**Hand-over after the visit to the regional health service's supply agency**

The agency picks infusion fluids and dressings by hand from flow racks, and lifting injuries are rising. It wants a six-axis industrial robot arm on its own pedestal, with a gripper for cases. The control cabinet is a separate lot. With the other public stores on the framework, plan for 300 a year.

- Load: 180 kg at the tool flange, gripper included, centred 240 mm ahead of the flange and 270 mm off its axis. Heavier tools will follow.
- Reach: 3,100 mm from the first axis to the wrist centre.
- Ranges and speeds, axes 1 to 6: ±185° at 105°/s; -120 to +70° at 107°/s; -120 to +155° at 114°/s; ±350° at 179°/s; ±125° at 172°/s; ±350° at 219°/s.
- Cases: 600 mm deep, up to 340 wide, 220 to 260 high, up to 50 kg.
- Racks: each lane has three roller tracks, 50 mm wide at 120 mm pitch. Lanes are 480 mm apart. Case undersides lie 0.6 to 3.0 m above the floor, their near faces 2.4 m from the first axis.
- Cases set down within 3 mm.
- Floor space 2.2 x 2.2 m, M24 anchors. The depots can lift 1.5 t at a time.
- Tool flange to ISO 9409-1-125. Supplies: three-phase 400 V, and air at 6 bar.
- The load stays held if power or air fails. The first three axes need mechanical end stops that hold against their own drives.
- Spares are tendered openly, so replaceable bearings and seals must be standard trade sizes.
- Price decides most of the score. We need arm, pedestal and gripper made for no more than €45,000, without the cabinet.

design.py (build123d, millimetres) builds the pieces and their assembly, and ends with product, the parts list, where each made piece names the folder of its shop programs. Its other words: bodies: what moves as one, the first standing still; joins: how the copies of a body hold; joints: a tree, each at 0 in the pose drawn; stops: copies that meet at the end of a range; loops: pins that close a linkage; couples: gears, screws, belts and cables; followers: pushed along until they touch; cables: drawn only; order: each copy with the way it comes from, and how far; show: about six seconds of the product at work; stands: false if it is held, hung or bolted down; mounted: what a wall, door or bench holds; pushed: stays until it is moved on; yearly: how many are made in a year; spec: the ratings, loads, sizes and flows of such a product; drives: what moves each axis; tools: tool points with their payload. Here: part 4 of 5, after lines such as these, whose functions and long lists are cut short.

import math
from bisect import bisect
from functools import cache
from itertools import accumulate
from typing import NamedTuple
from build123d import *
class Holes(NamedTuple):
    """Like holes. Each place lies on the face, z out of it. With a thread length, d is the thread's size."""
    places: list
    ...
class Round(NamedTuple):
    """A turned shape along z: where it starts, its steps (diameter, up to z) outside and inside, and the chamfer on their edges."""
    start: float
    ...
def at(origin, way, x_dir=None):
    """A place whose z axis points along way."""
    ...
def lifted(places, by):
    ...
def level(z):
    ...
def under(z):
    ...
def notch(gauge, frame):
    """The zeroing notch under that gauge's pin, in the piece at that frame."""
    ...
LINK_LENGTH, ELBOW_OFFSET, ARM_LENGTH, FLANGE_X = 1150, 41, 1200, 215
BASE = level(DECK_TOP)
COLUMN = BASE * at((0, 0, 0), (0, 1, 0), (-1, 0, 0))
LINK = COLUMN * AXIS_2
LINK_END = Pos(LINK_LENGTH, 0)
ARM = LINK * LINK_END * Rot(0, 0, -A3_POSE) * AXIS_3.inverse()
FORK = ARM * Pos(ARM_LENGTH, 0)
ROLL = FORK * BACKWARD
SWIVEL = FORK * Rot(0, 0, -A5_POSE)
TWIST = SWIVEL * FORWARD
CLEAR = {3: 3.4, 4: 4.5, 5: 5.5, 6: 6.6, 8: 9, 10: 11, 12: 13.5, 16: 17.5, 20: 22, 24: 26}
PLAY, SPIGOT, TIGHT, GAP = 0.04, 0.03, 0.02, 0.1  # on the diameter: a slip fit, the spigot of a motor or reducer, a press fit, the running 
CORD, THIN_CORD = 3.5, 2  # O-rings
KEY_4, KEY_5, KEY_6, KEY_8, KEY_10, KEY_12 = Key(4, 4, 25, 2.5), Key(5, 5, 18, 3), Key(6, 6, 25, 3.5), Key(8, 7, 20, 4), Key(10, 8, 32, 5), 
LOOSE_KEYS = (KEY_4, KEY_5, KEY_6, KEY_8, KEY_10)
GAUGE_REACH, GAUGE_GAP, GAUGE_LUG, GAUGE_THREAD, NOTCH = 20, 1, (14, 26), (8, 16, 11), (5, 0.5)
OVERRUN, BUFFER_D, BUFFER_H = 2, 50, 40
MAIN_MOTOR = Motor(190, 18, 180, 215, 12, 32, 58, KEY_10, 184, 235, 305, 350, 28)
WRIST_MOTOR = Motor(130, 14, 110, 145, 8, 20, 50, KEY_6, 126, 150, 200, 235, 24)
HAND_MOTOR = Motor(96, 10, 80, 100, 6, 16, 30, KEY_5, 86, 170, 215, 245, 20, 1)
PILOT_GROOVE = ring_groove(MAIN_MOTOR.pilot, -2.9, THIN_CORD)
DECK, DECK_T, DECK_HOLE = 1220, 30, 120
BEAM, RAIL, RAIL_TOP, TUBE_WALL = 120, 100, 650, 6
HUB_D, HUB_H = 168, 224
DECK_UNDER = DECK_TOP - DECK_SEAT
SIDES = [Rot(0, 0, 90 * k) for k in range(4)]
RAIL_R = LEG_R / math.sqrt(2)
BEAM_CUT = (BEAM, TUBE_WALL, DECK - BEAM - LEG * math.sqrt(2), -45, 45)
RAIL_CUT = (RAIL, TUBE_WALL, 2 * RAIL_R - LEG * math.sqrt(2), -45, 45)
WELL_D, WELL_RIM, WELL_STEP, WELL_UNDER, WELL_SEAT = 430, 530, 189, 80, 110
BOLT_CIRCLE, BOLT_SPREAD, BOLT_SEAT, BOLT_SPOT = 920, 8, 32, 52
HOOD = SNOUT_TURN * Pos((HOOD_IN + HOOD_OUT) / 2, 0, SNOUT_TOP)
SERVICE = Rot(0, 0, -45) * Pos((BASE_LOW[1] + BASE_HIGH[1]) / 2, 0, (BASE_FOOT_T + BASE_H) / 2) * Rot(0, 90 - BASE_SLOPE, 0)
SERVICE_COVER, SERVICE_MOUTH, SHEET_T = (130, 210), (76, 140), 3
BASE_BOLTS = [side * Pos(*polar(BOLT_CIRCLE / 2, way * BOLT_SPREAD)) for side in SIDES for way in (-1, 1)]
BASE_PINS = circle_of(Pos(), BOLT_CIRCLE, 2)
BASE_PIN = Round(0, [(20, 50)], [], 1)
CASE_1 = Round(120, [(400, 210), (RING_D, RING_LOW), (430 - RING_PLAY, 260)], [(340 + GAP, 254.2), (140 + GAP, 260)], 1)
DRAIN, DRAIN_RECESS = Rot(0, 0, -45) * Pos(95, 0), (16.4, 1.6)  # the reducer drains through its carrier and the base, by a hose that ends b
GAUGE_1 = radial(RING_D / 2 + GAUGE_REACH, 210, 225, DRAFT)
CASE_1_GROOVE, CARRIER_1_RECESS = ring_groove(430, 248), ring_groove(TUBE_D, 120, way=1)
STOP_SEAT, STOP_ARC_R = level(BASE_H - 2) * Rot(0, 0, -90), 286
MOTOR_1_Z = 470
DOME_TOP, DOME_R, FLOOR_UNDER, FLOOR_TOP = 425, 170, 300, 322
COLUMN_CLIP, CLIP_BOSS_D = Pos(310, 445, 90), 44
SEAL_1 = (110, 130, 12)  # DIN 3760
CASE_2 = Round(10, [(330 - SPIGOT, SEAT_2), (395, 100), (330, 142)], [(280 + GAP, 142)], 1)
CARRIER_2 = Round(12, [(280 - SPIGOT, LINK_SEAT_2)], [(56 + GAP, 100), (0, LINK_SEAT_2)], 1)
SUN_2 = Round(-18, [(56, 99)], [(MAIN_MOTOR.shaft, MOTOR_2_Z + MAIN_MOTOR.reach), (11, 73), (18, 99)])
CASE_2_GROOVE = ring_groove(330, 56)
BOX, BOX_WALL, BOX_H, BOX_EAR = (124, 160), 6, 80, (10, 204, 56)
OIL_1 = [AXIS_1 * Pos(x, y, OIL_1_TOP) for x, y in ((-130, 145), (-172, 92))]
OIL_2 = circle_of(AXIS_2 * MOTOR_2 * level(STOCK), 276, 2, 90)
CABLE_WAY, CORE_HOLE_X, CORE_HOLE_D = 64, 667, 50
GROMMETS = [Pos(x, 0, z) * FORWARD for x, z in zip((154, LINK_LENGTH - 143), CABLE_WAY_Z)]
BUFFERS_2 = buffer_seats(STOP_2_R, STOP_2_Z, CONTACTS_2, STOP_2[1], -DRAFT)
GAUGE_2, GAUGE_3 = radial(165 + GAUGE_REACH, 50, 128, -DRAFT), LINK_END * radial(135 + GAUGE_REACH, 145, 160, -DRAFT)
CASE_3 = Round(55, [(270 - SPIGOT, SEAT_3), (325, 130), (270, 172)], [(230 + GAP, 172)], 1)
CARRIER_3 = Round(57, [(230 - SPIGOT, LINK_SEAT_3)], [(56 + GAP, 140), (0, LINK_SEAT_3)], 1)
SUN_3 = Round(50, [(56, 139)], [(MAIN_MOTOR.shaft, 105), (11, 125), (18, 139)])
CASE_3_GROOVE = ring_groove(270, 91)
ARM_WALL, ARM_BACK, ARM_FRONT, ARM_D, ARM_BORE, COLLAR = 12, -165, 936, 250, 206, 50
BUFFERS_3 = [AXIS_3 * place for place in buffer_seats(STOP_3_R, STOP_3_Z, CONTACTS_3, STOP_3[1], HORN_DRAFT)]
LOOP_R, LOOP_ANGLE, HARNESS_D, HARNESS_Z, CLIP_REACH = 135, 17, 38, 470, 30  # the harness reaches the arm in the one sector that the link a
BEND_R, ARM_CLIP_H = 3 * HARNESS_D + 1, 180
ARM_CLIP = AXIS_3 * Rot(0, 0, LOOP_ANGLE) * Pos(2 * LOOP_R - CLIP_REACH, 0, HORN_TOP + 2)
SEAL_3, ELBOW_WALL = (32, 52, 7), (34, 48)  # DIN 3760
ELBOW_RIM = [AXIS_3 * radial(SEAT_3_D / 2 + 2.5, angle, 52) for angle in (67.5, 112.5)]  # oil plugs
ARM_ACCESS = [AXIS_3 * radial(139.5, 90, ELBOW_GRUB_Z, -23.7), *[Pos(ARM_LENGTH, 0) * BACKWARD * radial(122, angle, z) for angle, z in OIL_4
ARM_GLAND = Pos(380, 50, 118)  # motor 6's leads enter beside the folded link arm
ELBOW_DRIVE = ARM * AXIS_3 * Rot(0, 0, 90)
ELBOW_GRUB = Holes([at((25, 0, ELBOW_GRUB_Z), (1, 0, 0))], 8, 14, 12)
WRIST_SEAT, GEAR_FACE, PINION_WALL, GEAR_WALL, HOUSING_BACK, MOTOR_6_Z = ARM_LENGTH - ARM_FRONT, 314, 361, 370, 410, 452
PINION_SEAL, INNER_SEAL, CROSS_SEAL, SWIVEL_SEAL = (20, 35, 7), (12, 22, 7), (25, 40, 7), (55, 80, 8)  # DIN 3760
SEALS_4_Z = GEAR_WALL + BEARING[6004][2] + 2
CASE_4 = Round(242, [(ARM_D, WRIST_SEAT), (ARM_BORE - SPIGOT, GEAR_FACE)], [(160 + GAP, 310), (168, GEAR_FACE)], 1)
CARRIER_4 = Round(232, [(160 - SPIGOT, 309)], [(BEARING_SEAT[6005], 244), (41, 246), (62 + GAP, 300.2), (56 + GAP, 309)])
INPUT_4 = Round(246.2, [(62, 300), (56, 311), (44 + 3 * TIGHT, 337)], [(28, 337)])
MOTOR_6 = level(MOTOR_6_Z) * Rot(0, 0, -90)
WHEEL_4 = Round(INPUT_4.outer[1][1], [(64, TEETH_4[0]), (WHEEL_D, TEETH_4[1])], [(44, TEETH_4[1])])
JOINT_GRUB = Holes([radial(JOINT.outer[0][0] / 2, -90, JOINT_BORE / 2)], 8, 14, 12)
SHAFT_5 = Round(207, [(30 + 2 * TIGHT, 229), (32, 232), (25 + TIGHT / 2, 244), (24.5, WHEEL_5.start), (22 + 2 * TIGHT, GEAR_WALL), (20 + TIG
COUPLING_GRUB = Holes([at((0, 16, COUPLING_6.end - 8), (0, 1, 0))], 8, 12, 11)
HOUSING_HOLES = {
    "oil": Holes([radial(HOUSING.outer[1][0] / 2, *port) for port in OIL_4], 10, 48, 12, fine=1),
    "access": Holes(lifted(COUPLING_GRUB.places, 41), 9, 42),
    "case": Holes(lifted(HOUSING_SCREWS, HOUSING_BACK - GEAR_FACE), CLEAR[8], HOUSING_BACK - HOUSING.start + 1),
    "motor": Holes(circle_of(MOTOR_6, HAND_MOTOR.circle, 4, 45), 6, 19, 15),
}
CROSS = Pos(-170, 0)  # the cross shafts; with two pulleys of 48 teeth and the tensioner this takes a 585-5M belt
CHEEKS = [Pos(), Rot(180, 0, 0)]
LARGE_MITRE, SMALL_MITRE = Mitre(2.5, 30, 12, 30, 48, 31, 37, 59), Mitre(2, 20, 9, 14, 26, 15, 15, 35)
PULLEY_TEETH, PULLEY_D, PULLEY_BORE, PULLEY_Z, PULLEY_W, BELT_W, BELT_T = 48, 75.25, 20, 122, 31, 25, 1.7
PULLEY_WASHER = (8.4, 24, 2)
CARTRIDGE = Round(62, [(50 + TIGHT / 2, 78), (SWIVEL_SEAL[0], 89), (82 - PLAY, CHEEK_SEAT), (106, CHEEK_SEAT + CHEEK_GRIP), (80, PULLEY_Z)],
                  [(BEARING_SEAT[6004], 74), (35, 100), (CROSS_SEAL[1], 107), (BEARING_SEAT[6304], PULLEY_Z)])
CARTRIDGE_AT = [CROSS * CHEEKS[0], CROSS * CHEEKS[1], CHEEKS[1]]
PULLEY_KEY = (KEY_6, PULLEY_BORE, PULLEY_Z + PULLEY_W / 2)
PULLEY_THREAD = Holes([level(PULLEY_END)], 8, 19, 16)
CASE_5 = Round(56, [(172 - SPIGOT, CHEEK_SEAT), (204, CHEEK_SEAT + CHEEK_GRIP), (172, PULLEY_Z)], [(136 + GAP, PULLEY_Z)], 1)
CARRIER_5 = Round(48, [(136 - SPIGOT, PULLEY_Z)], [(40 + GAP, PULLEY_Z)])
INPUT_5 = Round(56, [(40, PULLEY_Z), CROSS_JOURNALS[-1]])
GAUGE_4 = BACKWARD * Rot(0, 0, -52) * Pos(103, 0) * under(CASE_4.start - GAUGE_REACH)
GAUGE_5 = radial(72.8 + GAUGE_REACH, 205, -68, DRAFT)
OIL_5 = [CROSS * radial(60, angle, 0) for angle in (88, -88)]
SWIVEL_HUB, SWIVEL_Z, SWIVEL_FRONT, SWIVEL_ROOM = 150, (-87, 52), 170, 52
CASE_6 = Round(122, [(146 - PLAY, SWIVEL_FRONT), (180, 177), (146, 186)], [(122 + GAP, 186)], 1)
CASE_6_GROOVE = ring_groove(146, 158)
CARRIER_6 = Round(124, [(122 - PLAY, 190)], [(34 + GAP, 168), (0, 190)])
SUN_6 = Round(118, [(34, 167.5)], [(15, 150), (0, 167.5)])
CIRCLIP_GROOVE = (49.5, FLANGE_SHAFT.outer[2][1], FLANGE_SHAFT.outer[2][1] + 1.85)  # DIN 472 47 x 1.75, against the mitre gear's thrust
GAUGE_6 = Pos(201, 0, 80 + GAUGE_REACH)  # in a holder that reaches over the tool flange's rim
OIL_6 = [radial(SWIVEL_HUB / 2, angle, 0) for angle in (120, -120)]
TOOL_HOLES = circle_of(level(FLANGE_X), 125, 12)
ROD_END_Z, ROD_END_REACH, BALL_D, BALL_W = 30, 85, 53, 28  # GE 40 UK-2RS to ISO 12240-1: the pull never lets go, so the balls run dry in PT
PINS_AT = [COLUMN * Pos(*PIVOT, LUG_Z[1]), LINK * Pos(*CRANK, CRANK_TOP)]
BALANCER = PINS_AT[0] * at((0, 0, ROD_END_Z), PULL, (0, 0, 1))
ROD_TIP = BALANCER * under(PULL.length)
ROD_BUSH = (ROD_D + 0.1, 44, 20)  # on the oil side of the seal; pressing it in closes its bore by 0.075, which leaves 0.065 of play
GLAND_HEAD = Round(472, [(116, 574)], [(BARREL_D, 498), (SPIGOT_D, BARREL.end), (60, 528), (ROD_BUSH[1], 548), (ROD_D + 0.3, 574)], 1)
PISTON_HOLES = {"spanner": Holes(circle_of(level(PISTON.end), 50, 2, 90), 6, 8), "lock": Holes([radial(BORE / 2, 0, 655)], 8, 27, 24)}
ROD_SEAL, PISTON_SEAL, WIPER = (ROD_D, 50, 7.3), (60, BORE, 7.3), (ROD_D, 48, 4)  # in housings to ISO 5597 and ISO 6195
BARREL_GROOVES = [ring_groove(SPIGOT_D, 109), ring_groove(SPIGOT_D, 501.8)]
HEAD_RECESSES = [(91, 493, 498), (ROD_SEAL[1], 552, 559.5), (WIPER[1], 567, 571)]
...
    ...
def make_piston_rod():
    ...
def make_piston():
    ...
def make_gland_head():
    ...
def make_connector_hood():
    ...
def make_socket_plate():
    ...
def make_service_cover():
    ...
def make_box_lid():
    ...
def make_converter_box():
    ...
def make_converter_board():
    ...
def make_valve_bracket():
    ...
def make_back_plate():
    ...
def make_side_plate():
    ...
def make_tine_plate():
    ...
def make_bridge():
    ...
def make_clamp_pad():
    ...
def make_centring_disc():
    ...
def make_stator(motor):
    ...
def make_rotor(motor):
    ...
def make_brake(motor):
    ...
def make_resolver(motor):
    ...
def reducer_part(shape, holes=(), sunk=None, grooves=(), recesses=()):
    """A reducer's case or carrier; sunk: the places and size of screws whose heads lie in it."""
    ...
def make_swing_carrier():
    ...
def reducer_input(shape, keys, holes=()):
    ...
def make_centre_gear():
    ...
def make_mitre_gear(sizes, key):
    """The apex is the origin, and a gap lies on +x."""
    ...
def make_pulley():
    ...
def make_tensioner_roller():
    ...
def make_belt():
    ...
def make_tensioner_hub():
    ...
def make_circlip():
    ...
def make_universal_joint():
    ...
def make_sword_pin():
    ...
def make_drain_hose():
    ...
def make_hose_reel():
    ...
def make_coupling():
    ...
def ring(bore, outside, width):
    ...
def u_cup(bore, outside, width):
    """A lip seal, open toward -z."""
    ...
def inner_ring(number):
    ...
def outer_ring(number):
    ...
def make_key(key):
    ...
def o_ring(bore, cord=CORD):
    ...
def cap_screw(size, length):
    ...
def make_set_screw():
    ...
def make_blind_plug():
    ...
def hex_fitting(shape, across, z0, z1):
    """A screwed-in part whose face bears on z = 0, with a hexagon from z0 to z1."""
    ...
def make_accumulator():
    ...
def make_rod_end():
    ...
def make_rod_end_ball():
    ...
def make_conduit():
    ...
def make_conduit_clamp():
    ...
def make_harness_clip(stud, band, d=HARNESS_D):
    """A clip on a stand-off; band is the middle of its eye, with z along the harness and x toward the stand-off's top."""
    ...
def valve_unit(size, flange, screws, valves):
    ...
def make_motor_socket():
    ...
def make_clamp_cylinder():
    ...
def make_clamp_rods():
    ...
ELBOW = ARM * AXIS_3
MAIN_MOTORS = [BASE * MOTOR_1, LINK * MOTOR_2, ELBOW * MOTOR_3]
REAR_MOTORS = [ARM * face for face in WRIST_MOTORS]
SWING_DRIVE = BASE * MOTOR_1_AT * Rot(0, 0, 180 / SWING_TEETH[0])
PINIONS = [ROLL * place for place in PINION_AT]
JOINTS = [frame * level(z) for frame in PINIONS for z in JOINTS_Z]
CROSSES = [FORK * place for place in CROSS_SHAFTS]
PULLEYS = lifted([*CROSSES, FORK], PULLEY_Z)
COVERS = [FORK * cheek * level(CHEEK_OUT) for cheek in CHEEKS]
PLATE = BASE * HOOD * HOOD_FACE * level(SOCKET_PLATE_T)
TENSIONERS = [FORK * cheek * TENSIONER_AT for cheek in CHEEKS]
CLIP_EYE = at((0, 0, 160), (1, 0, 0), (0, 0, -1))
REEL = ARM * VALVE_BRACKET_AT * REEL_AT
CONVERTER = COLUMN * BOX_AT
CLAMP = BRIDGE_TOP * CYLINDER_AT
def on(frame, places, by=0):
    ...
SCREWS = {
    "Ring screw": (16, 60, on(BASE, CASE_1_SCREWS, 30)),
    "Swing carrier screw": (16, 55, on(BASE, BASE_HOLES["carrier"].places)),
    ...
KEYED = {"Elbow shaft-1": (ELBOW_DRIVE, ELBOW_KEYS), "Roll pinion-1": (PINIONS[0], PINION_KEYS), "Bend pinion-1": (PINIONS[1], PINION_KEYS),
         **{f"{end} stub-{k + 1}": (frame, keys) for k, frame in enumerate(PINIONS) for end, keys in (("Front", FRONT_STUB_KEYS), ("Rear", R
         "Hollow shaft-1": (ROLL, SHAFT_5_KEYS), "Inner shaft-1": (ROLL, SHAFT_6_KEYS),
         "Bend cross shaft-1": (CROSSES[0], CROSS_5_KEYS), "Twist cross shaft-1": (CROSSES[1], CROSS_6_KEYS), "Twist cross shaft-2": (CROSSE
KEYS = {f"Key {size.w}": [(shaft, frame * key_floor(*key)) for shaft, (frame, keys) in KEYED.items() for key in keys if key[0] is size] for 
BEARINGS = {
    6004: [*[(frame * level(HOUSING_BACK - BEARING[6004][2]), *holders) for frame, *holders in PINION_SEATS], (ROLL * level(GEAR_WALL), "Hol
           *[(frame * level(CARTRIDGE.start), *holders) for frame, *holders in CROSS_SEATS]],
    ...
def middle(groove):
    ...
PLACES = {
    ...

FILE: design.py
    "Rail": [s * at((RAIL_R, -RAIL_CUT[2] / 2, RAIL_TOP - RAIL / 2), (0, 1, 0), (1, 0, 0)) for s in SIDES],
    "Top beam": [s * at(((DECK - BEAM) / 2, -BEAM_CUT[2] / 2, DECK_UNDER - BEAM / 2), (0, 1, 0), (1, 0, 0)) for s in SIDES],
    "Hub tube": [level(DECK_UNDER - HUB_H)], "Deck": [level(DECK_UNDER)],
    "Base pin": on(BASE, BASE_PINS[:1], -BASE_PIN.end / 2), "Sword pin": on(BASE, BASE_PINS[1:], -BASE_PIN.end / 2), "Base washer": on(BASE, BASE_BOLTS, BOLT_SEAT), "Base bolt": on(BASE, BASE_BOLTS, BOLT_SEAT + 4),
    **dict.fromkeys(("Base frame", "Cable tube", "Swing case", "Swing carrier", "Swing centre gear"), [BASE]),
    "Service cover": [BASE * SERVICE], "Connector hood": [BASE * HOOD], "Socket plate": [BASE * HOOD * HOOD_FACE], "Motor socket": [PLATE * MOTOR_SOCKET_AT],
    "Drain hose": [BASE * DRAIN * under(WELL_UNDER)], "Drain O-ring": [BASE * DRAIN * level(WELL_SEAT + DRAIN_RECESS[1] / 2)],
    **dict.fromkeys(("Stop guide", "Stop slider", "Stop buffer"), [BASE * STOP_SEAT]), "Column clip": [COLUMN * COLUMN_CLIP], "Arm clip": [ARM * ARM_CLIP], "Grommet": on(LINK, GROMMETS),
    "Swing O-ring": [BASE * middle(CASE_1_GROOVE)], "Tube O-ring": [BASE * middle(CARRIER_1_RECESS)], "Shoulder O-ring": [LINK * middle(CASE_2_GROOVE)], "Elbow O-ring": [ELBOW * middle(CASE_3_GROOVE)],
    "Twist O-ring": [TWIST * middle(CASE_6_GROOVE)], "Motor O-ring": [face * middle(PILOT_GROOVE) for face in MAIN_MOTORS[:2]],
    "Round socket": [PLATE * DATA_SOCKET_AT] + on(CONVERTER, BOX_SOCKETS), "Air coupling": [PLATE * AIR_SOCKET_AT],
    "Rotating column": [COLUMN], "Conduit": [COLUMN], "Conduit clamp": [CONVERTER * CLAMP_FOOT], "Tube seal": [BASE * level(FLOOR_UNDER)], "Swing pinion": [SWING_DRIVE],
    "Converter box": [CONVERTER], "Converter board": [CONVERTER * level(BOARD_Z)], "Box lid": [CONVERTER * level(BOX_H)],
    "Cable gland": on(CONVERTER, LID_GLANDS, BOX_H + SHEET_T) + [ARM * ARM_GLAND], "Gland nut": on(CONVERTER, LID_GLANDS, BOX_H - 4),
    **dict.fromkeys(("Main stator", "Main brake", "Main resolver"), MAIN_MOTORS),
    "Main rotor": [SWING_DRIVE * level(MOTOR_1_Z), *MAIN_MOTORS[1:]],
    **dict.fromkeys(("Link arm", "Shoulder case", "Shoulder carrier"), [LINK]), "Shoulder input gear": [LINK * Rot(0, 0, 180)],
    "Buffer": on(LINK, BUFFERS_2) + on(ARM, BUFFERS_3),
    "Oil plug": on(COLUMN, OIL_1 + OIL_2) + on(ARM, ELBOW_RIM) + on(ROLL, HOUSING_HOLES["oil"].places) + on(FORK, OIL_5) + on(SWIVEL, OIL_6), "Blind plug": on(ARM, ARM_ACCESS),
    "Gauge cartridge": [BASE * GAUGE_1, LINK * GAUGE_2, LINK * GAUGE_3, FORK * GAUGE_4, FORK * GAUGE_5, SWIVEL * GAUGE_6], "Gauge holder": [SWIVEL * GAUGE_6],
    "Arm": [ARM], "Elbow case": [ELBOW], "Elbow carrier": [LINK * LINK_END], "Elbow seal": [ELBOW * level(ELBOW_WALL[1] - SEAL_3[2])],
    **dict.fromkeys(("Elbow input gear", "Elbow shaft", "Elbow sleeve"), [ELBOW_DRIVE]),
    **dict.fromkeys(("Wrist stator", "Wrist brake", "Wrist resolver"), REAR_MOTORS), "Wrist rotor": lifted(PINIONS, ARM_LENGTH - ARM_BACK),
    **dict.fromkeys(("Hand stator", "Hand brake", "Hand resolver"), [ROLL * MOTOR_6]), "Hand rotor": [ROLL * level(MOTOR_6_Z)],
    **dict.fromkeys(("Connecting shaft", "Front stub", "Rear stub"), PINIONS), "Roll pinion": PINIONS[:1], "Bend pinion": PINIONS[1:],
    "Universal joint": JOINTS,
    "Set screw": [*(joint * JOINT_GRUB.places[0] * level(-3) for joint in JOINTS[::2]), *on(ELBOW_DRIVE, ELBOW_GRUB.places, 2), *on(ROLL, COUPLING_GRUB.places), *on(ROD_TIP, PISTON_HOLES["lock"].places, -12)],
    "Pinion seal": lifted(PINIONS, SEALS_4_Z), "Inner shaft seal": [ROLL * level(SEALS_4_Z)], "Cross shaft seal": lifted(CROSSES, CARTRIDGE.inner[1][1]),
    **dict.fromkeys(("Wrist housing", "Roll case", "Roll carrier", "Roll input", "Roll wheel", "Bend wheel", "Hollow shaft", "Inner shaft", "Coupling"), [ROLL]),
    "Needle bearing": [ROLL * level(SHAFT_5.start)],
    "Large mitre gear": [ROLL * level(-CROSS.position.X), CROSSES[0]], "Small mitre gear": [ROLL * level(-CROSS.position.X), *CROSSES[1:], TWIST],
    **dict.fromkeys(("Fork", "Bend case", "Bend input"), [FORK]), "Cartridge": on(FORK, CARTRIDGE_AT), "Belt cover": COVERS,
    "Bend cross shaft": CROSSES[:1], "Twist cross shaft": CROSSES[1:], "Pulley": PULLEYS, "Pulley washer": lifted(PULLEYS, PULLEY_W),
    "Belt": [FORK * cheek * level(PULLEY_Z + 4) for cheek in CHEEKS], "Tensioner hub": TENSIONERS, "Tensioner roller": TENSIONERS, "Bearing spacer": CROSSES,
    "Swivel housing": [SWIVEL], "Bend carrier": [SWIVEL], "Swivel seal": [SWIVEL * level(SWIVEL_Z[0])], "Circlip": [TWIST * level(CIRCLIP_GROOVE[1])],
    **dict.fromkeys(("Flange shaft", "Twist case", "Twist carrier", "Twist input gear", "Tool flange"), [TWIST]),
    "Balancer pin": PINS_AT, "Pin cap": lifted(PINS_AT, ROD_END_Z + BALL_W / 2), "Rod end": [BALANCER, ROD_TIP], "Rod end ball": [BALANCER, ROD_TIP],
    **dict.fromkeys(("Barrel", "Barrel cap", "Gland head"), [BALANCER]), "Piston rod": [ROD_TIP], "Piston": [ROD_TIP],
    "Barrel seal": [BALANCER * middle(groove) for groove in BARREL_GROOVES], "Piston O-ring": [ROD_TIP * middle(ROD_GROOVES[2])],
    "Rod seal": [BALANCER * level(HEAD_RECESSES[1][2] - ROD_SEAL[2])], "Wiper": [BALANCER * level(HEAD_RECESSES[2][1])], "Piston seal": [ROD_TIP * level(PISTON_GROOVES[0][2] - PISTON_SEAL[2])],
    "Rod bush": [BALANCER * level(GLAND_HEAD.inner[2][1])], "Accumulator seal": on(BALANCER, ACCUMULATORS), "Accumulator": on(BALANCER, ACCUMULATORS, ACCUMULATOR_SEAL[2]),
    "Port seal": on(BALANCER, [*GALLERIES, FILLER]), "Breather": [BALANCER * BREATHER],
    **{name: on(BALANCER, [port], PORT_SEAL[2]) for name, port in zip(("Pressure gauge", "Bursting disc", "Filling valve"), (*GALLERIES, FILLER))},
    "Valve bracket": [ARM * VALVE_BRACKET_AT], "Valve box": [ARM * VALVE_FACE], "Hose reel": [REEL], "Hose clip": [BRIDGE_TOP * HOSE_CLIP],
    "Back plate": [TWIST * level(FLANGE_X)], "Centring disc": [TWIST * level(FLANGE_X)], "Tool pin": on(TWIST, TOOL_HOLES[:1], -10),
    "Side plate": [TOOL * level(z) for z in (-GRIPPER_W / 2 - PLATE_T, GRIPPER_W / 2)],
    "Tine plate": [TOOL * at((0, GRIPPER_Y[0] - TINE_T, 0), (0, 1, 0), (1, 0, 0))], "Bridge": [BRIDGE_TOP],
    "Clamp cylinder": [CLAMP], "Clamp rods": [CLAMP], "Clamp pad": [CLAMP * level(GUIDE_END)], "Pad washer": on(CLAMP, GUIDE_THREADS.places, PAD_GRIP), "Valve terminal": [BRIDGE_TOP * TERMINAL_AT],
    **{name: places for name, (_, _, places) in SCREWS.items()},
    **{name: [place for _, place in keys] for name, keys in KEYS.items()},
    **{f"{side} ring {number}": [place for place, _, _ in seats] for number, seats in BEARINGS.items() for side in ("Inner", "Outer")},
}


def placed(name, piece):
    return [place * piece for place in PLACES[name]]


def screws(name):
    return placed(name, cap_screw(*SCREWS[name][:2]))


def through(name, frame):
    """The clearance holes that those screws need in the piece at that frame."""
    size, length, places = SCREWS[name]
    return Holes([frame.inverse() * place for place in places], CLEAR[size], length)


def sunk_part(shape, name, frame, *others):
    holes = through(name, frame)
    return reducer_part(shape, [holes, *others], (holes.places, SCREWS[name][0]))


if __name__ == "__main__":
    assembly = Compound(children=[
        *placed("Foot plate", make_foot_plate()),  # Foot plate
        *placed("Leg", make_leg()),  # Leg
        *placed("Raker", make_raker()),  # Raker
        *placed("Gusset", make_gusset()),  # Gusset
        *placed("Rail", make_rail()),  # Rail
        *placed("Top beam", make_top_beam()),  # Top beam
        *placed("Hub tube", make_hub_tube()),  # Hub tube
        *placed("Deck", make_deck()),  # Deck
        *placed("Base frame", make_base_frame()),  # Base frame
        *placed("Cable tube", make_cable_tube()),  # Cable tube
        *placed("Stop guide", make_stop_guide()),  # Stop guide
        *placed("Stop slider", make_stop_slider()),  # Stop slider
        *placed("Stop buffer", make_stop_buffer()),  # Stop buffer
        *placed("Service cover", make_service_cover()),  # Service cover
        *placed("Connector hood", make_connector_hood()),  # Connector hood
        *placed("Socket plate", make_socket_plate()),  # Socket plate
        *placed("Rotating column", make_rotating_column()),  # Rotating column
        *placed("Swing pinion", make_swing_pinion()),  # Swing pinion
        *placed("Converter box", make_converter_box()),  # Converter box
        *placed("Converter board", make_converter_board()),  # Converter board
        *placed("Box lid", make_box_lid()),  # Box lid
        *placed("Link arm", make_link_arm()),  # Link arm
        *placed("Arm", make_arm()),  # Arm
        *placed("Elbow shaft", make_elbow_shaft()),  # Elbow shaft
        *placed("Elbow sleeve", make_elbow_sleeve()),  # Elbow sleeve
        *placed("Connecting shaft", make_connecting_shaft()),  # Connecting shaft
        *placed("Front stub", make_front_stub()),  # Front stub
        *placed("Rear stub", make_rear_stub()),  # Rear stub
        *placed("Wrist housing", make_wrist_housing()),  # Wrist housing
        *placed("Roll pinion", make_roll_pinion()),  # Roll pinion
        *placed("Bend pinion", make_bend_pinion()),  # Bend pinion
        *placed("Roll wheel", make_roll_wheel()),  # Roll wheel
        *placed("Bend wheel", make_bend_wheel()),  # Bend wheel
        *placed("Hollow shaft", make_hollow_shaft()),  # Hollow shaft
        *placed("Inner shaft", make_inner_shaft()),  # Inner shaft
        *placed("Fork", make_fork()),  # Fork
        *placed("Cartridge", make_cartridge()),  # Cartridge
        *placed("Bearing spacer", make_bearing_spacer()),  # Bearing spacer
        *placed("Bend cross shaft", make_bend_cross_shaft()),  # Bend cross shaft
        *placed("Twist cross shaft", make_twist_cross_shaft()),  # Twist cross shaft
        *placed("Belt cover", make_belt_cover()),  # Belt cover
        *placed("Swivel housing", make_swivel_housing()),  # Swivel housing
        *placed("Flange shaft", make_flange_shaft()),  # Flange shaft
        *placed("Tool flange", make_tool_flange()),  # Tool flange
        *placed("Gauge holder", make_gauge_holder()),  # Gauge holder
        *placed("Balancer pin", make_balancer_pin()),  # Balancer pin
        *placed("Pin cap", make_pin_cap()),  # Pin cap
        *placed("Barrel", make_barrel()),  # Barrel
        *placed("Barrel cap", make_barrel_cap()),  # Barrel cap
        *placed("Gland head", make_gland_head()),  # Gland head
        *placed("Piston rod", make_piston_rod()),  # Piston rod
        *placed("Piston", make_piston()),  # Piston
        *placed("Valve bracket", make_valve_bracket()),  # Valve bracket
        *placed("Back plate", make_back_plate()),  # Back plate
        *placed("Centring disc", make_centring_disc()),  # Centring disc
        *placed("Side plate", make_side_plate()),  # Side plate
        *placed("Tine plate", make_tine_plate()),  # Tine plate
        *placed("Bridge", make_bridge()),  # Bridge
        *placed("Clamp pad", make_clamp_pad()),  # Clamp pad
        *placed("Main stator", make_stator(MAIN_MOTOR)),  # Main stator
        *placed("Main rotor", make_rotor(MAIN_MOTOR)),  # Main rotor
        *placed("Main brake", make_brake(MAIN_MOTOR)),  # Main brake
        *placed("Main resolver", make_resolver(MAIN_MOTOR)),  # Main resolver
        *placed("Wrist stator", make_stator(WRIST_MOTOR)),  # Wrist stator
        *placed("Wrist rotor", make_rotor(WRIST_MOTOR)),  # Wrist rotor
        *placed("Wrist brake", make_brake(WRIST_MOTOR)),  # Wrist brake
        *placed("Wrist resolver", make_resolver(WRIST_MOTOR)),  # Wrist resolver
        *placed("Hand stator", make_stator(HAND_MOTOR)),  # Hand stator
        *placed("Hand rotor", make_rotor(HAND_MOTOR)),  # Hand rotor
        *placed("Hand brake", make_brake(HAND_MOTOR)),  # Hand brake
        *placed("Hand resolver", make_resolver(HAND_MOTOR)),  # Hand resolver
        *placed("Swing case", reducer_part(CASE_1, [through("Ring screw", BASE), notch(BASE * GAUGE_1, BASE)], grooves=[CASE_1_GROOVE])),  # Swing case
        *placed("Swing carrier", make_swing_carrier()),  # Swing carrier
        *placed("Swing centre gear", make_centre_gear()),  # Swing centre gear
        *placed("Shoulder case", reducer_part(CASE_2, [through("Shoulder case screw", LINK), notch(LINK * GAUGE_2, LINK)], grooves=[CASE_2_GROOVE])),  # Shoulder case
        *placed("Shoulder carrier", reducer_part(CARRIER_2, [TAPPED["Shoulder carrier"]])),  # Shoulder carrier
        *placed("Shoulder input gear", keyed_hub(SUN_2, KEY_10)),  # Shoulder input gear
        *placed("Elbow case", reducer_part(CASE_3, [through("Elbow case screw", ELBOW), notch(LINK * GAUGE_3, ELBOW)], grooves=[CASE_3_GROOVE])),  # Elbow case
        *placed("Elbow carrier", reducer_part(CARRIER_3, [TAPPED["Elbow carrier"]])),  # Elbow carrier
        *placed("Elbow input gear", keyed_hub(SUN_3, KEY_10)),  # Elbow input gear
        *placed("Roll case", sunk_part(CASE_4, "Wrist screw", ROLL, TAPPED["Roll case"], notch(FORK * GAUGE_4, ROLL))),  # Roll case
        *placed("Roll carrier", sunk_part(CARRIER_4, "Fork screw", ROLL)),  # Roll carrier
        *placed("Roll input", reducer_input(INPUT_4, [(KEY_12, WHEEL_4.inner[0][0], (WHEEL_4.start + WHEEL_4.end) / 2)])),  # Roll input
        *placed("Bend case", reducer_part(CASE_5, [through("Bend case screw", FORK)])),  # Bend case
        *placed("Bend carrier", sunk_part(CARRIER_5, "Swivel screw", SWIVEL)),  # Bend carrier
        *placed("Bend input", reducer_input(INPUT_5, [PULLEY_KEY], [PULLEY_THREAD])),  # Bend input
        *placed("Twist case", reducer_part(CASE_6, [through("Twist case screw", TWIST)], grooves=[CASE_6_GROOVE])),  # Twist case
        *placed("Twist carrier", reducer_part(CARRIER_6, [TAPPED["Twist carrier"]])),  # Twist carrier
        *placed("Twist input gear", keyed_hub(SUN_6, KEY_5)),  # Twist input gear

        *placed("Large mitre gear", make_mitre_gear(LARGE_MITRE, KEY_8)),  # Large mitre gear
        *placed("Small mitre gear", make_mitre_gear(SMALL_MITRE, KEY_5)),  # Small mitre gear
        *placed("Pulley", make_pulley()),  # Pulley
        *placed("Belt", make_belt()),  # Belt
        *placed("Tensioner hub", make_tensioner_hub()),  # Tensioner hub
        *placed("Tensioner roller", make_tensioner_roller()),  # Tensioner roller
        *placed("Universal joint", make_universal_joint()),  # Universal joint
        *placed("Circlip", make_circlip()),  # Circlip
        *placed("Coupling", make_coupling()),  # Coupling
        *placed("Needle bearing", ring(12 + TIGHT + PLAY, 16 + 2 * TIGHT, 10)),  # Needle bearing
        *placed("Tube seal", ring(*SEAL_1)),  # Tube seal
        *placed("Elbow seal", ring(*SEAL_3)),  # Elbow seal
        *placed("Pinion seal", ring(*PINION_SEAL)),  # Pinion seal
        *placed("Inner shaft seal", ring(*INNER_SEAL)),  # Inner shaft seal
        *placed("Cross shaft seal", ring(*CROSS_SEAL)),  # Cross shaft seal
        *placed("Swivel seal", ring(*SWIVEL_SEAL)),  # Swivel seal
        *placed("Rod end", make_rod_end()),  # Rod end
        *placed("Rod end ball", make_rod_end_ball()),  # Rod end ball
        *placed("Rod bush", ring(ROD_BUSH[0], ROD_BUSH[1] + 4 * TIGHT, ROD_BUSH[2])),  # Rod bush
        *placed("Barrel seal", o_ring(78)),  # Barrel seal
        *placed("Piston seal", u_cup(*PISTON_SEAL)),  # Piston seal
        *placed("Piston O-ring", o_ring(27.5, 2.5)),  # Piston O-ring
        *placed("Rod seal", u_cup(*ROD_SEAL)),  # Rod seal
        *placed("Wiper", ring(*WIPER)),  # Wiper
        *placed("Port seal", ring(*PORT_SEAL)),  # Port seal
        *placed("Accumulator seal", ring(*ACCUMULATOR_SEAL)),  # Accumulator seal
        *placed("Swing O-ring", o_ring(424)),  # Swing O-ring
        *placed("Shoulder O-ring", o_ring(324)),  # Shoulder O-ring
        *placed("Elbow O-ring", o_ring(264)),  # Elbow O-ring
        *placed("Twist O-ring", o_ring(140)),  # Twist O-ring
        *placed("Drain O-ring", o_ring(12, THIN_CORD)),  # Drain O-ring
        *placed("Drain hose", make_drain_hose()),  # Drain hose
        *placed("Tube O-ring", o_ring(109.5)),  # Tube O-ring
        *placed("Motor O-ring", o_ring(176.5, THIN_CORD)),  # Motor O-ring
        *placed("Filling valve", hex_fitting(Round(-11, [(12, 0), (16, 26)]), 17, 0, 8)),  # Filling valve
        *placed("Breather", hex_fitting(Round(-8, [(8, 0), (10, 10)], [(4, 7), (0, 10)]), 12, 0, 4)),  # Breather
        *placed("Accumulator", make_accumulator()),  # Accumulator
        *placed("Pressure gauge", hex_fitting(Round(-11, [(12, 14), (50, 40)]), 17, 0, 10)),  # Pressure gauge
        *placed("Bursting disc", hex_fitting(Round(-11, [(12, 16)]), 19, 0, 12)),  # Bursting disc
        *placed("Buffer", plain(Round(-24, [(16, 0), (BUFFER_D, BUFFER_H)], [], 1))),  # Buffer
        *placed("Oil plug", hex_fitting(Round(-8, [(10, 0), (14, 3)]), 10, 3, 9)),  # Oil plug
        *placed("Gauge cartridge", hex_fitting(Round(GAUGE_GAP - GAUGE_REACH, [(3, -15), (6, -7), (8, 0), (10, 10)]), 12, 0, 4)),  # Gauge cartridge
        *placed("Blind plug", make_blind_plug()),  # Blind plug
        *placed("Motor socket", make_motor_socket()),  # Motor socket
        *placed("Round socket", hex_fitting(Round(-10, [(20, 0), (21, 22)]), 23, 0, 4)),  # Round socket
        *placed("Air coupling", hex_fitting(Round(-10, [(20, 0), (16, 30)], [(8, 30)]), 23, 0, 6)),  # Air coupling
        *placed("Cable gland", hex_fitting(Round(-8, [(25, 0), (28, 22)], [(20, 22)]), 30, 0, 6)),  # Cable gland
        *placed("Conduit", make_conduit()),  # Conduit
        *placed("Conduit clamp", make_conduit_clamp()),  # Conduit clamp
        *placed("Column clip", make_harness_clip(20, CLIP_EYE)),  # Column clip
        *placed("Hose clip", make_harness_clip(10, at((0, 0, HOSE_CLIP_H), (0, 1, 0), (0, 0, -1)), HOSE_D)),  # Hose clip
        *placed("Hose reel", make_hose_reel()),  # Hose reel
        *placed("Arm clip", make_harness_clip(16, at((CLIP_REACH, 0, ARM_CLIP_H), (0, 0, 1), (-1, 0, 0)))),  # Arm clip
        *placed("Grommet", ring(HARNESS_D, CABLE_WAY + 2, 26)),  # Grommet
        *placed("Valve box", valve_unit(VALVE_BOX, (214, 140, 6), VALVE_SCREWS, 4)),  # Valve box
        *placed("Valve terminal", valve_unit(TERMINAL, (268, 60, 6), [TERMINAL_AT.inverse() * p for p in TERMINAL_SCREWS], 6)),  # Valve terminal
        *placed("Clamp cylinder", make_clamp_cylinder()),  # Clamp cylinder
        *placed("Clamp rods", make_clamp_rods()),  # Clamp rods
        *placed("Base bolt", hex_fitting(Round(-65, [(24, 1)]), 36, 0, 15)),  # Base bolt
        *placed("Base washer", ring(25, 44, 4)),  # Base washer
        *placed("Base pin", plain(BASE_PIN)),  # Base pin
        *placed("Sword pin", make_sword_pin()),  # Sword pin
        *placed("Tool pin", plain(Round(0, [(10, 24)]))),  # Tool pin
        *placed("Pulley washer", ring(*PULLEY_WASHER)),  # Pulley washer
        *placed("Pad washer", ring(10.5, 30, 2.5)),  # Pad washer
        *placed("Set screw", make_set_screw()),  # Set screw
        *placed("Gland nut", hex_fitting(Round(0, [(29, 4)], [(25, 4)]), 30, 0.5, 3.5)),  # Gland nut
        *placed("Inner ring 6004", inner_ring(6004)),  # Inner ring 6004
        *placed("Outer ring 6004", outer_ring(6004)),  # Outer ring 6004
        *placed("Inner ring 6005", inner_ring(6005)),  # Inner ring 6005
        *placed("Outer ring 6005", outer_ring(6005)),  # Outer ring 6005
        *placed("Inner ring 6010", inner_ring(6010)),  # Inner ring 6010
        *placed("Outer ring 6010", outer_ring(6010)),  # Outer ring 6010
        *placed("Inner ring 6204", inner_ring(6204)),  # Inner ring 6204
        *placed("Outer ring 6204", outer_ring(6204)),  # Outer ring 6204
        *placed("Inner ring 6210", inner_ring(6210)),  # Inner ring 6210
        *placed("Outer ring 6210", outer_ring(6210)),  # Outer ring 6210
        *placed("Inner ring 6304", inner_ring(6304)),  # Inner ring 6304
        *placed("Outer ring 6304", outer_ring(6304)),  # Outer ring 6304
        *placed("Key 4", make_key(KEY_4)),  # Key 4
        *placed("Key 5", make_key(KEY_5)),  # Key 5
        *placed("Key 6", make_key(KEY_6)),  # Key 6
        *placed("Key 8", make_key(KEY_8)),  # Key 8
        *placed("Key 10", make_key(KEY_10)),  # Key 10
        *screws("Ring screw"),  # Ring screw
        *screws("Swing carrier screw"),  # Swing carrier screw
        *screws("Pinion screw"),  # Pinion screw
        *screws("Elbow gear screw"),  # Elbow gear screw
        *screws("Main motor screw"),  # Main motor screw
        *screws("Shoulder case screw"),  # Shoulder case screw
        *screws("Shoulder carrier screw"),  # Shoulder carrier screw
        *screws("Elbow case screw"),  # Elbow case screw
        *screws("Elbow carrier screw"),  # Elbow carrier screw
        *screws("Wrist motor screw"),  # Wrist motor screw
        *screws("Hand motor screw"),  # Hand motor screw
        *screws("Wrist screw"),  # Wrist screw
        *screws("Housing screw"),  # Housing screw
        *screws("Fork screw"),  # Fork screw
        *screws("Cartridge screw"),  # Cartridge screw
        *screws("Bend case screw"),  # Bend case screw
        *screws("Swivel screw"),  # Swivel screw
        *screws("Pulley screw"),  # Pulley screw
        *screws("Tensioner screw"),  # Tensioner screw
        *screws("Cover screw"),  # Cover screw
        *screws("Twist case screw"),  # Twist case screw
        *screws("Flange screw"),  # Flange screw
        *screws("Holder screw"),  # Holder screw
        *screws("Pin screw"),  # Pin screw
        *screws("Earth screw"),  # Earth screw
        *screws("Stop screw"),  # Stop screw
        *screws("Hood screw"),  # Hood screw
        *screws("Plate screw"),  # Plate screw
        *screws("Socket screw"),  # Socket screw
        *screws("Service screw"),  # Service screw
        *screws("Box screw"),  # Box screw
        *screws("Board screw"),  # Board screw
        *screws("Lid screw"),  # Lid screw
        *screws("Bracket screw"),  # Bracket screw
        *screws("Valve screw"),  # Valve screw
        *screws("Reel screw"),  # Reel screw
        *screws("Tool screw"),  # Tool screw
        *screws("Cylinder screw"),  # Cylinder screw
        *screws("Terminal screw"),  # Terminal screw
        *screws("Pad screw"),  # Pad screw
    ])


# ================================================================ the product
def every(*names):
    """Copies by name; a piece's name stands for all its copies."""
    return [copy for name in names for copy in ([f"{name}-{k + 1}" for k in range(len(PLACES[name]))] if name in PLACES else [name])]


def some(name, first, last):
    return every(name)[first - 1:last]


def place_of(copy):
    name, _, number = copy.rpartition("-")
    return PLACES[name][int(number) - 1]


def point(place):
    return [round(v, 4) for v in place.position]


def way_of(place, sign=1):
    return [round(sign * v, 8) for v in Plane(place).z_dir]


def keys_in(shaft):
    """That shaft's keys, in the order of its seats."""
    sizes = [f"Key {key.w}" for key, _, _ in KEYED[shaft][1]] if shaft in KEYED else []
    return [f"{name}-{k + 1}" for name in dict.fromkeys(sizes) for k, (holder, _) in enumerate(KEYS[name]) if holder == shaft]


def rings_on(copy):
    return [f"{side} ring {number}-{k + 1}" for number, seats in BEARINGS.items() for k, (_, *holders) in enumerate(seats) for side, holder in zip(("Inner", "Outer"), holders) if holder == copy]


def rigid(*names):
    """What moves as one: these copies, with their keys and bearing rings."""
    return [member for copy in every(*names) for member in (copy, *keys_in(copy), *rings_on(copy))]


def housed(kind, k):
    return [f"{kind} {part}-{k}" for part in ("stator", "brake", "resolver")]


def pulley(k):
    return [f"Pulley{part}-{k}" for part in ("", " washer", " screw")]


def made(material, finish, *names):
    return {name: {"folder": name.lower().replace(" ", "_"), "material": material, "finish": finish} for name in names}


def unit(sold_as, parts):
    """The parts of one bought unit: name, and its grams and finish."""
    return {name: {"bought": sold_as, "material": "steel", "grams": grams, "finish": finish} for name, (grams, finish) in parts.items()}


def thread(male, d, pitch, z0, z1):
    return {"male": male, "d": d, "pitch": pitch, "from": [0, 0, z0], "to": [0, 0, z1]}


def bought(sold_as, material, finish, grams, stud=None):
    return {"bought": sold_as, "material": material, "finish": finish, "grams": grams, **({"threads": [thread(True, stud[0], stud[1], 0, -stud[2])]} if stud else {})}


def servomotor(kind, sold_as, grams):
    return unit(sold_as, {f"{kind} {part}": (weight, STEEL if part == "rotor" else BLACK) for part, weight in zip(("stator", "rotor", "brake", "resolver"), grams)})


def hinge(name, on_body, moves, frame, sign=1, limits=None):
    return {"name": name, "type": "hinge", "on": on_body, "moves": moves, "at": point(frame), "axis": way_of(frame, sign), **({"range": limits} if limits else {})}


def shaft(name, on_body, frame):
    return hinge(name, on_body, name, frame)


def couple(follows, drive, ratio, between, **words):
    return {"follows": follows, "drive": drive, **({"ratio": ratio} if ratio else {}), "between": between, **words}


def put(names, travel, sign=1, frame=None):
    """One step of the order: the copies come in along the z axis of frame, or of the first of them."""
    copies = every(*([names] if isinstance(names, str) else names))
    return {"put": copies, "from": way_of(frame or place_of(copies[0]), sign), "travel": travel}


def one_by_one(names, travel):
    return [put(copy, travel) for copy in every(*([names] if isinstance(names, str) else names))]


def group(name, first, *steps):
    return {"group": name, "steps": [{"put": every(*([first] if isinstance(first, str) else first))}, *steps]}


def key_into(copy, k):
    return put(keys_in(copy)[k], 15)


def keyed(name, copy, *steps):
    return group(name, copy, key_into(copy, 0), *steps)


def bearing(number, k, travel, sign=1):
    return put([f"Inner ring {number}-{k}", f"Outer ring {number}-{k}"], travel, sign)


def sealed(name, parts, *rings):
    """A reducer, with its O-rings laid into their grooves."""
    return group(f"{name.lower()} reducer", [f"{name} {part}" for part in parts], *rings)


def cartridge_steps(k, copy, mitre):
    """A cross shaft is built into its cartridge, and the two go into the fork. The gear is pressed on last, as it covers the bearing's back."""
    frame = CROSSES[k - 1]
    return [group(f"cartridge {k}", copy, bearing(6004, 3 + k, 100), put(f"Cartridge-{k}", 100), put(f"Bearing spacer-{k}", 100), put(f"Cross shaft seal-{k}", 60),
                  bearing(6304, k, 50), key_into(copy, 0), put(mitre, 30, -1), key_into(copy, 1)),
            put(f"@cartridge {k}", 130, frame=frame), put(some("Cartridge screw", 6 * k - 5, 6 * k), 50)]


def belt_steps(k, pulleys):
    """A belt is too short to pass over a mounted pulley's flange: it is laid round its loose pulleys, and the three slide on together."""
    return [group(f"belt {k}", pulleys, {"put": [f"Belt-{k}"], "in_place": "wound"}), put(f"@belt {k}", 40, frame=COVERS[k - 1])]


ORANGE, BLACK, GREY, STEEL, ALUMINIUM = "#f26a1b paint", "#18181a paint", "#3c3d40 paint", "steel", "aluminium"
PIECES = {
    **made("mild steel S235", BLACK, "Foot plate", "Leg", "Raker", "Gusset", "Rail", "Top beam", "Hub tube", "Deck", "Service cover", "Socket plate", "Box lid", "Valve bracket", "Gauge holder"),
    **made("ductile iron", GREY, "Base frame"), **made("ductile iron", ORANGE, "Rotating column", "Link arm"), **made("ductile iron", BLACK, "Gland head"),
    **made("aluminium A356", ORANGE, "Arm", "Fork", "Swivel housing", "Belt cover"), **made("aluminium A356", BLACK, "Connector hood", "Converter box"),
    **made("aluminium 6061-T6", ALUMINIUM, "Wrist housing", "Centring disc"), **made("aluminium 5052-H32", ALUMINIUM, "Back plate", "Side plate", "Tine plate", "Bridge"),
    **made("case-hardening steel 16MnCr5", STEEL, "Swing pinion", "Roll pinion", "Bend pinion", "Roll wheel", "Bend wheel", "Inner shaft", "Elbow shaft"),
    **made("alloy steel 42CrMo4", STEEL, "Hollow shaft", "Bend cross shaft", "Twist cross shaft", "Flange shaft"),
    **made("alloy steel 42CrMo4", "blackened steel", "Tool flange", "Balancer pin", "Stop slider"), **made("alloy steel 42CrMo4", "chrome", "Piston rod"),
    **made("steel C45", STEEL, "Bearing spacer", "Elbow sleeve", "Cartridge", "Cable tube"), **made("steel C45", "blackened steel", "Pin cap"),
    **made("structural steel S355", BLACK, "Barrel", "Barrel cap", "Stop guide"), **made("structural steel S355", STEEL, "Connecting shaft", "Front stub", "Rear stub"), **made("cast iron", STEEL, "Piston"),
    **made("acetal (POM)", "#7fa3d8 plastic", "Clamp pad"), **made("rubber NBR", "black rubber", "Stop buffer"), **made("FR4", "green", "Converter board"),
    **servomotor("Main", "AC servomotor 400 V 5.5 kW 28 Nm, to 5000 rpm, with shaft seal, 72 Nm 24 V brake and resolver", (17000, 6000, 3500, 1500)),
    **servomotor("Wrist", "AC servomotor 400 V 3 kW 11 Nm, to 5000 rpm, with shaft seal, 24 V brake and resolver", (6000, 2000, 1300, 700)),
    **servomotor("Hand", "AC servomotor 400 V 2.2 kW 6 Nm, to 5000 rpm, with shaft seal, 24 V brake and resolver", (3400, 1300, 700, 400)),
    **unit("hollow cycloidal reducer 4900 Nm, 64.25:1, with main bearings, seal and zeroing notch", {"Swing case": (52000, BLACK), "Swing carrier": (58000, STEEL), "Swing centre gear": (7000, STEEL)}),
    **unit("cycloidal reducer 7000 Nm, 267:1, with main bearings, seal and zeroing notch", {"Shoulder case": (33000, ORANGE), "Shoulder carrier": (58000, STEEL), "Shoulder input gear": (1800, STEEL)}),
    **unit("cycloidal reducer 4900 Nm, 252:1, with main bearings, seal and zeroing notch", {"Elbow case": (19000, ORANGE), "Elbow carrier": (36000, STEEL), "Elbow input gear": (1400, STEEL)}),
    **unit("hollow cycloidal reducer 1300 Nm, 65:1, with main bearings, seal and zeroing notch", {"Roll case": (8500, ORANGE), "Roll carrier": (9000, STEEL), "Roll input": (1000, STEEL)}),
    **unit("cycloidal reducer 1100 Nm, 75:1, 204 x 74, grease-filled, with main bearings and seals", {"Bend case": (5300, STEEL), "Bend carrier": (7000, STEEL), "Bend input": (700, STEEL)}),
    **unit("cycloidal reducer 600 Nm, 119:1, 180 x 68, with main bearings and seal", {"Twist case": (3000, ORANGE), "Twist carrier": (5600, STEEL), "Twist input gear": (300, STEEL)}),
    **unit("rod end with maintenance-free, PTFE-lined spherical plain bearing GE 40 UK-2RS, M30 x 2", {"Rod end": (1200, BLACK), "Rod end ball": (160, STEEL)}),
    **unit("guided air cylinder, bore 63, stroke 100, 1870 N at 6 bar", {"Clamp cylinder": (4200, ALUMINIUM), "Clamp rods": (1600, "chrome")}),
    **unit("toothed belt idler 24-5M-25 on an eccentric hub", {"Tensioner hub": (80, STEEL), "Tensioner roller": (150, STEEL)}),
    # The ball bearings are sealed ones, with C3 clearance.
    **{f"{side} ring {number}": {"bought": f"BEARING {number}"} for number in BEARINGS for side in ("Inner", "Outer")},
    **unit("sealed ball bearing 6010-2RS, 50 x 80 x 16", {"Inner ring 6010": (90, STEEL), "Outer ring 6010": (170, STEEL)}),
    **unit("sealed ball bearing 6210-2RZ, 50 x 90 x 20", {"Inner ring 6210": (160, STEEL), "Outer ring 6210": (300, STEEL)}),
    **unit("sealed ball bearing 6304-2RS, 20 x 52 x 15", {"Inner ring 6304": (50, STEEL), "Outer ring 6304": (95, STEEL)}),
    **{name: {"bought": f"ISO4762 M{size}x{length}"} for name, (size, length, _) in SCREWS.items()},
    **{f"Key {key.w}": bought(f"parallel key DIN 6885 A {key.w} x {key.h} x {key.length}", "steel C45", STEEL, round(key.w * key.h * key.length * 0.0073, 1)) for key in LOOSE_KEYS},
    "Base bolt": {"bought": "ISO4017 M24x65"}, "Base washer": {"bought": "ISO7089 M24"}, "Base pin": {"bought": "ISO2338 20x50"}, "Tool pin": {"bought": "ISO2338 10x24"},
    "Pulley washer": bought("large washer ISO 7093 M8", "steel", "zinc steel", 6), "Pad washer": bought("large washer ISO 7093 M10", "steel", "zinc steel", 12),
    "Barrel seal": {"bought": "ORING 78x3.5"}, "Piston O-ring": {"bought": "ORING 27.5x2.5"}, "Drain O-ring": {"bought": "ORING 12x2"},
    "Piston seal": bought("polyurethane U-cup piston seal 70 x 60 x 7, 400 bar", "TPU", "blue plastic", 7), "Rod seal": bought("polyurethane U-cup rod seal 40 x 50 x 7, 400 bar", "TPU", "blue plastic", 5),
    "Wiper": bought("rod wiper ring 40 x 48 x 4", "rubber NBR", "black rubber", 3),
    "Port seal": bought("bonded sealing washer M12, 12.7 x 18 x 1.5", "steel", "zinc steel", 1.5), "Accumulator seal": bought("bonded sealing washer M20, 20.7 x 28 x 1.5", "steel", "zinc steel", 3),
    **{name: bought("shaft seal DIN 3760 {} x {} x {}".format(*sizes), "rubber FKM", "black rubber", grams)
       for name, sizes, grams in (("Pinion seal", PINION_SEAL, 9), ("Inner shaft seal", INNER_SEAL, 4), ("Cross shaft seal", CROSS_SEAL, 11), ("Swivel seal", SWIVEL_SEAL, 40))},
    "Universal joint": bought("needle-bearing universal joint DIN 808, 42 x 108, bores 20 H7 with keyways, to 5000 rpm", "steel", STEEL, 750),
    "Sword pin": bought("flat-sided locating pin 20 g6 x 50, ground, shank r6", "steel", STEEL, 105),
    "Drain hose": bought("oil drain hose DN 8 x 330, with swivel union M10 x 1 and cap", "rubber NBR", "black rubber", 110, (10, 1, 8)),
    "Blind plug": bought("blind plug M25 x 1.5", "PA6", "black plastic", 6, (25, 1.5, 9)),
    "Hose reel": bought("spring hose reel for 2.5 m of 20 mm air and signal hose, 40 N, with rotary union and slip ring", "aluminium", BLACK, 3800),
    "Hose clip": bought("hinged hose clamp 20 on a stud, M10", "steel", BLACK, 120, (10, 1.5, 12)),
    "Swing O-ring": {"bought": "ORING 424x3.5"}, "Shoulder O-ring": {"bought": "ORING 324x3.5"}, "Elbow O-ring": {"bought": "ORING 264x3.5"},
    "Twist O-ring": {"bought": "ORING 140x3.5"}, "Tube O-ring": {"bought": "ORING 109.5x3.5"}, "Motor O-ring": {"bought": "ORING 176.5x2"},
    "Circlip": {**bought("circlip DIN 472 47 x 1.75", "spring steel", "blackened steel", 7), "flexible": True},
    "Tube seal": bought("shaft seal DIN 3760 110 x 130 x 12", "rubber FKM", "black rubber", 80), "Elbow seal": bought("shaft seal DIN 3760 32 x 52 x 7", "rubber FKM", "black rubber", 18),
    "Needle bearing": bought("drawn-cup needle bearing HK 1210", "steel", STEEL, 5), "Rod bush": bought("bronze plain bush 40 x 44 x 20", "phosphor bronze", "bronze", 45),
    "Large mitre gear": bought("hardened mitre gear, module 2.5, 30 teeth, ground bore 30 H7 with keyway", "steel", STEEL, 360),
    "Small mitre gear": bought("hardened mitre gear, module 2, 20 teeth, ground bore 14 H7 with keyway", "steel", STEEL, 85),
    "Coupling": bought("rigid sleeve coupling, bores 12 and 16 with keyways, tapped M8", "steel", STEEL, 230),
    "Pulley": bought("timing pulley 48-5M-25, bore 20 H7 with keyway", "steel", STEEL, 900), "Belt": bought("high-torque timing belt 585-5M-25 with carbon cords", "rubber CR", "black rubber", 55),
    "Accumulator": bought("hydraulic nitrogen accumulator 1.4 l, 350 bar, M20 x 1.5", "steel", BLACK, 4500, (20, 1.5, 16)),
    "Pressure gauge": bought("pressure gauge 400 bar, M12 x 1.5", "stainless steel 304", STEEL, 150, (12, 1.5, 11)),
    "Bursting disc": bought("bursting disc plug 330 bar, M12 x 1.5", "stainless steel 304", STEEL, 40, (12, 1.5, 11)),
    "Filling valve": bought("hydraulic filling and bleeding coupling with cap, 400 bar, M12 x 1.5", "steel", "zinc steel", 60, (12, 1.5, 11)),
    "Breather": bought("sintered bronze breather plug, M8", "phosphor bronze", "bronze", 8, (8, 1.25, 8)),
    "Buffer": bought("polyurethane stop buffer 50 x 40 on a steel plate, M16", "steel", "black rubber", 200, (16, 2, 24)),
    "Oil plug": bought("hexagon screw plug DIN 910 M10 x 1", "steel", "zinc steel", 12, (10, 1, 8)),
    "Gauge cartridge": bought("zeroing gauge cartridge with sprung pin and cap, M8", "steel", "zinc steel", 12, (8, 1.25, 7)),
    "Motor socket": bought("keyed power socket, size 24B, six modules of 3 x 40 A and 4 x 10 A, and earth", "aluminium", "grey paint", 560),
    "Round socket": bought("keyed round signal socket, 17 poles, M20 x 1", "brass", "nickel", 60, (20, 1, 10)),
    "Air coupling": bought("hybrid bulkhead air coupling with four contacts, M20 x 1", "brass", "brass", 70, (20, 1, 10)),
    "Cable gland": bought("multiple cable gland M25 x 1.5", "PA6", "black plastic", 20, (25, 1.5, 8)),
    "Gland nut": {**bought("lock nut M25 x 1.5", "brass", "nickel", 8), "threads": [thread(False, 25, 1.5, 0, 4)]}, "Set screw": {"bought": "ISO4026 M8x8"},
    "Conduit": bought("corrugated polyurethane hose NW 70 with two wear rings", "TPU", "#202226 plastic", 700),
    "Conduit clamp": bought("hinged conduit clip NW 70 on a steel stud, M10", "steel", "grey plastic", 250, (10, 1.5, 13)),
    "Column clip": bought("hinged cable clamp 38 on a stand-off, M20", "steel", BLACK, 650, (20, 2.5, 24)), "Arm clip": bought("hinged cable clamp 38 on a stand-off, M16", "steel", BLACK, 520, (16, 2, 19.2)),
    "Grommet": bought("split cable grommet 38 x 66 x 26", "rubber NBR", "black rubber", 70),
    "Valve box": bought("air and field-bus distribution box 24 V 10 W", "aluminium", BLACK, 3500),
    "Valve terminal": bought("valve terminal 24 V 6 W, six bistable 5/2 valves with holding check valves", "aluminium", "light grey paint", 1600),
}
for name, holes in TAPPED.items():
    PIECES[name]["threads"] = [{"male": False, "d": holes.d, "pitch": holes.pitch, "from": point(p), "to": point(p * level(-holes.thread))} for p in holes.places]
for name, cuts in TURNED_THREADS.items():
    PIECES[name]["threads"] = [thread(*cut) for cut in cuts]

BODIES = {
    "base": rigid("Deck", "Base frame"),
    "column": rigid("Rotating column", "Swing case", "Ring screw", "Tube seal", *housed("Main", 1), *housed("Main", 2), *some("Main motor screw", 1, 8), "Shoulder case", "Shoulder case screw",
                    "Converter box", "Converter board", "Box lid", "Box screw", "Board screw", "Lid screw", *some("Cable gland", 1, 2), "Gland nut", *some("Round socket", 2, 3), "Conduit", "Conduit clamp",
                    "Swing O-ring", "Shoulder O-ring", "Motor O-ring", "Column clip",
                    *some("Oil plug", 1, 4), "Balancer pin-1", "Rod end ball-1", "Pin cap-1", "Pin screw-1"),
    "link arm": rigid("Link arm", "Shoulder carrier", "Shoulder carrier screw", "Elbow carrier", "Elbow carrier screw", *some("Buffer", 1, 2), "Balancer pin-2", "Rod end ball-2", "Pin cap-2", "Pin screw-2",
                      "Grommet", "Earth screw-2", *some("Gauge cartridge", 2, 3)),
    "arm": rigid("Arm", "Elbow case", "Elbow case screw", "Elbow seal", *housed("Main", 3), *some("Main motor screw", 9, 12), *housed("Wrist", 1), *housed("Wrist", 2), "Wrist motor screw",
                 *housed("Hand", 1), "Hand motor screw", "Roll case", "Wrist screw", "Wrist housing", "Housing screw", *some("Buffer", 3, 4), *some("Oil plug", 5, 8), "Blind plug", "Cable gland-3",
                 "Valve bracket", "Bracket screw", "Valve box", "Valve screw", "Elbow O-ring", "Arm clip", "Pinion seal", "Inner shaft seal", "Hose reel", "Reel screw"),
    "fork": rigid("Fork", "Roll carrier", "Fork screw", "Cartridge", "Cartridge screw", "Bend case", "Bend case screw", "Belt", "Tensioner hub", "Tensioner screw", "Belt cover", "Cover screw",
                  *some("Gauge cartridge", 4, 5), *some("Oil plug", 9, 10), "Cross shaft seal"),
    "swivel": rigid("Swivel housing", "Swivel seal", "Bend carrier", "Swivel screw", "Twist case", "Twist case screw", "Twist O-ring", "Circlip", "Gauge cartridge-6", "Gauge holder", "Holder screw", *some("Oil plug", 11, 12)),
    "flange": rigid("Tool flange", "Twist carrier", "Flange screw", "Back plate", "Centring disc", "Tool pin", "Tool screw", "Side plate", "Tine plate", "Bridge", "Clamp cylinder", "Cylinder screw", "Valve terminal", "Terminal screw", "Hose clip"),
    "clamp": rigid("Clamp rods", "Clamp pad", "Pad washer", "Pad screw"),
    "trailing stop": rigid("Stop slider", "Stop buffer"), "roller 5": rigid("Tensioner roller-1"), "roller 6": rigid("Tensioner roller-2"),
    "centre gear": rigid("Swing centre gear"),
    "motor 1": rigid("Main rotor-1", "Swing pinion", "Pinion screw-1"),
    "motor 2": rigid("Main rotor-2", "Shoulder input gear", "Pinion screw-2"),
    "motor 3": rigid("Main rotor-3", "Elbow sleeve", "Set screw-3", "Elbow shaft", "Elbow input gear", "Elbow gear screw"),
    "input 4": rigid("Roll input", "Roll wheel"),
    "motor 4": rigid("Wrist rotor-1", "Connecting shaft-1", "Front stub-1", "Rear stub-1", *some("Universal joint", 1, 2), "Set screw-1", "Roll pinion"),
    "input 5": rigid("Bend input", *pulley(4)),
    "cross shaft 5": rigid("Bend cross shaft", "Large mitre gear-2", "Bearing spacer-1", *pulley(1)),
    "hollow shaft": rigid("Hollow shaft", "Large mitre gear-1", "Bend wheel", "Needle bearing"),
    "motor 5": rigid("Wrist rotor-2", "Connecting shaft-2", "Front stub-2", "Rear stub-2", *some("Universal joint", 3, 4), "Set screw-2", "Bend pinion"),
    "input 6": rigid("Flange shaft", "Small mitre gear-4", "Twist input gear"),
    "idler 6": rigid("Twist cross shaft-2", "Small mitre gear-3", "Bearing spacer-3", *pulley(3)),
    "cross shaft 6": rigid("Twist cross shaft-1", "Small mitre gear-2", "Bearing spacer-2", *pulley(2)),
    "motor 6": rigid("Hand rotor", "Coupling", "Set screw-4", "Inner shaft", "Small mitre gear-1"),
    "balancer": rigid("Barrel", "Barrel cap", "Gland head", "Rod end-1", "Barrel seal", "Rod seal", "Wiper", "Rod bush", "Accumulator", "Accumulator seal", "Port seal",
                      "Pressure gauge", "Bursting disc", "Filling valve", "Breather"),
    "balancer rod": rigid("Piston rod", "Piston", "Piston seal", "Piston O-ring", "Set screw-5", "Rod end-2"),
}

WELDS = [  # MIG fillet welds
    *[(f"{a}-{k}", f"{b}-{k}") for k in range(1, 5) for a, b in (("Leg", "Foot plate"), ("Raker", "Leg"), ("Gusset", "Leg"), ("Gusset", "Raker"), ("Rail", "Leg"), ("Top beam", "Raker"))],
    *[(f"{a}-{k % 4 + 1}", f"{b}-{k}") for k in range(1, 5) for a, b in (("Rail", "Leg"), ("Top beam", "Raker"))],
    *[(copy, "Hub tube-1") for copy in every("Gusset")], *[(copy, "Deck-1") for copy in every("Gusset", "Top beam", "Raker")],
    *[(copy, "Back plate-1") for copy in every("Side plate", "Tine plate")], *[(side, copy) for side in every("Side plate") for copy in every("Tine plate", "Bridge")],
    *[(f"{end} stub-{k}", f"Connecting shaft-{k}") for k in (1, 2) for end in ("Front", "Rear")],
]
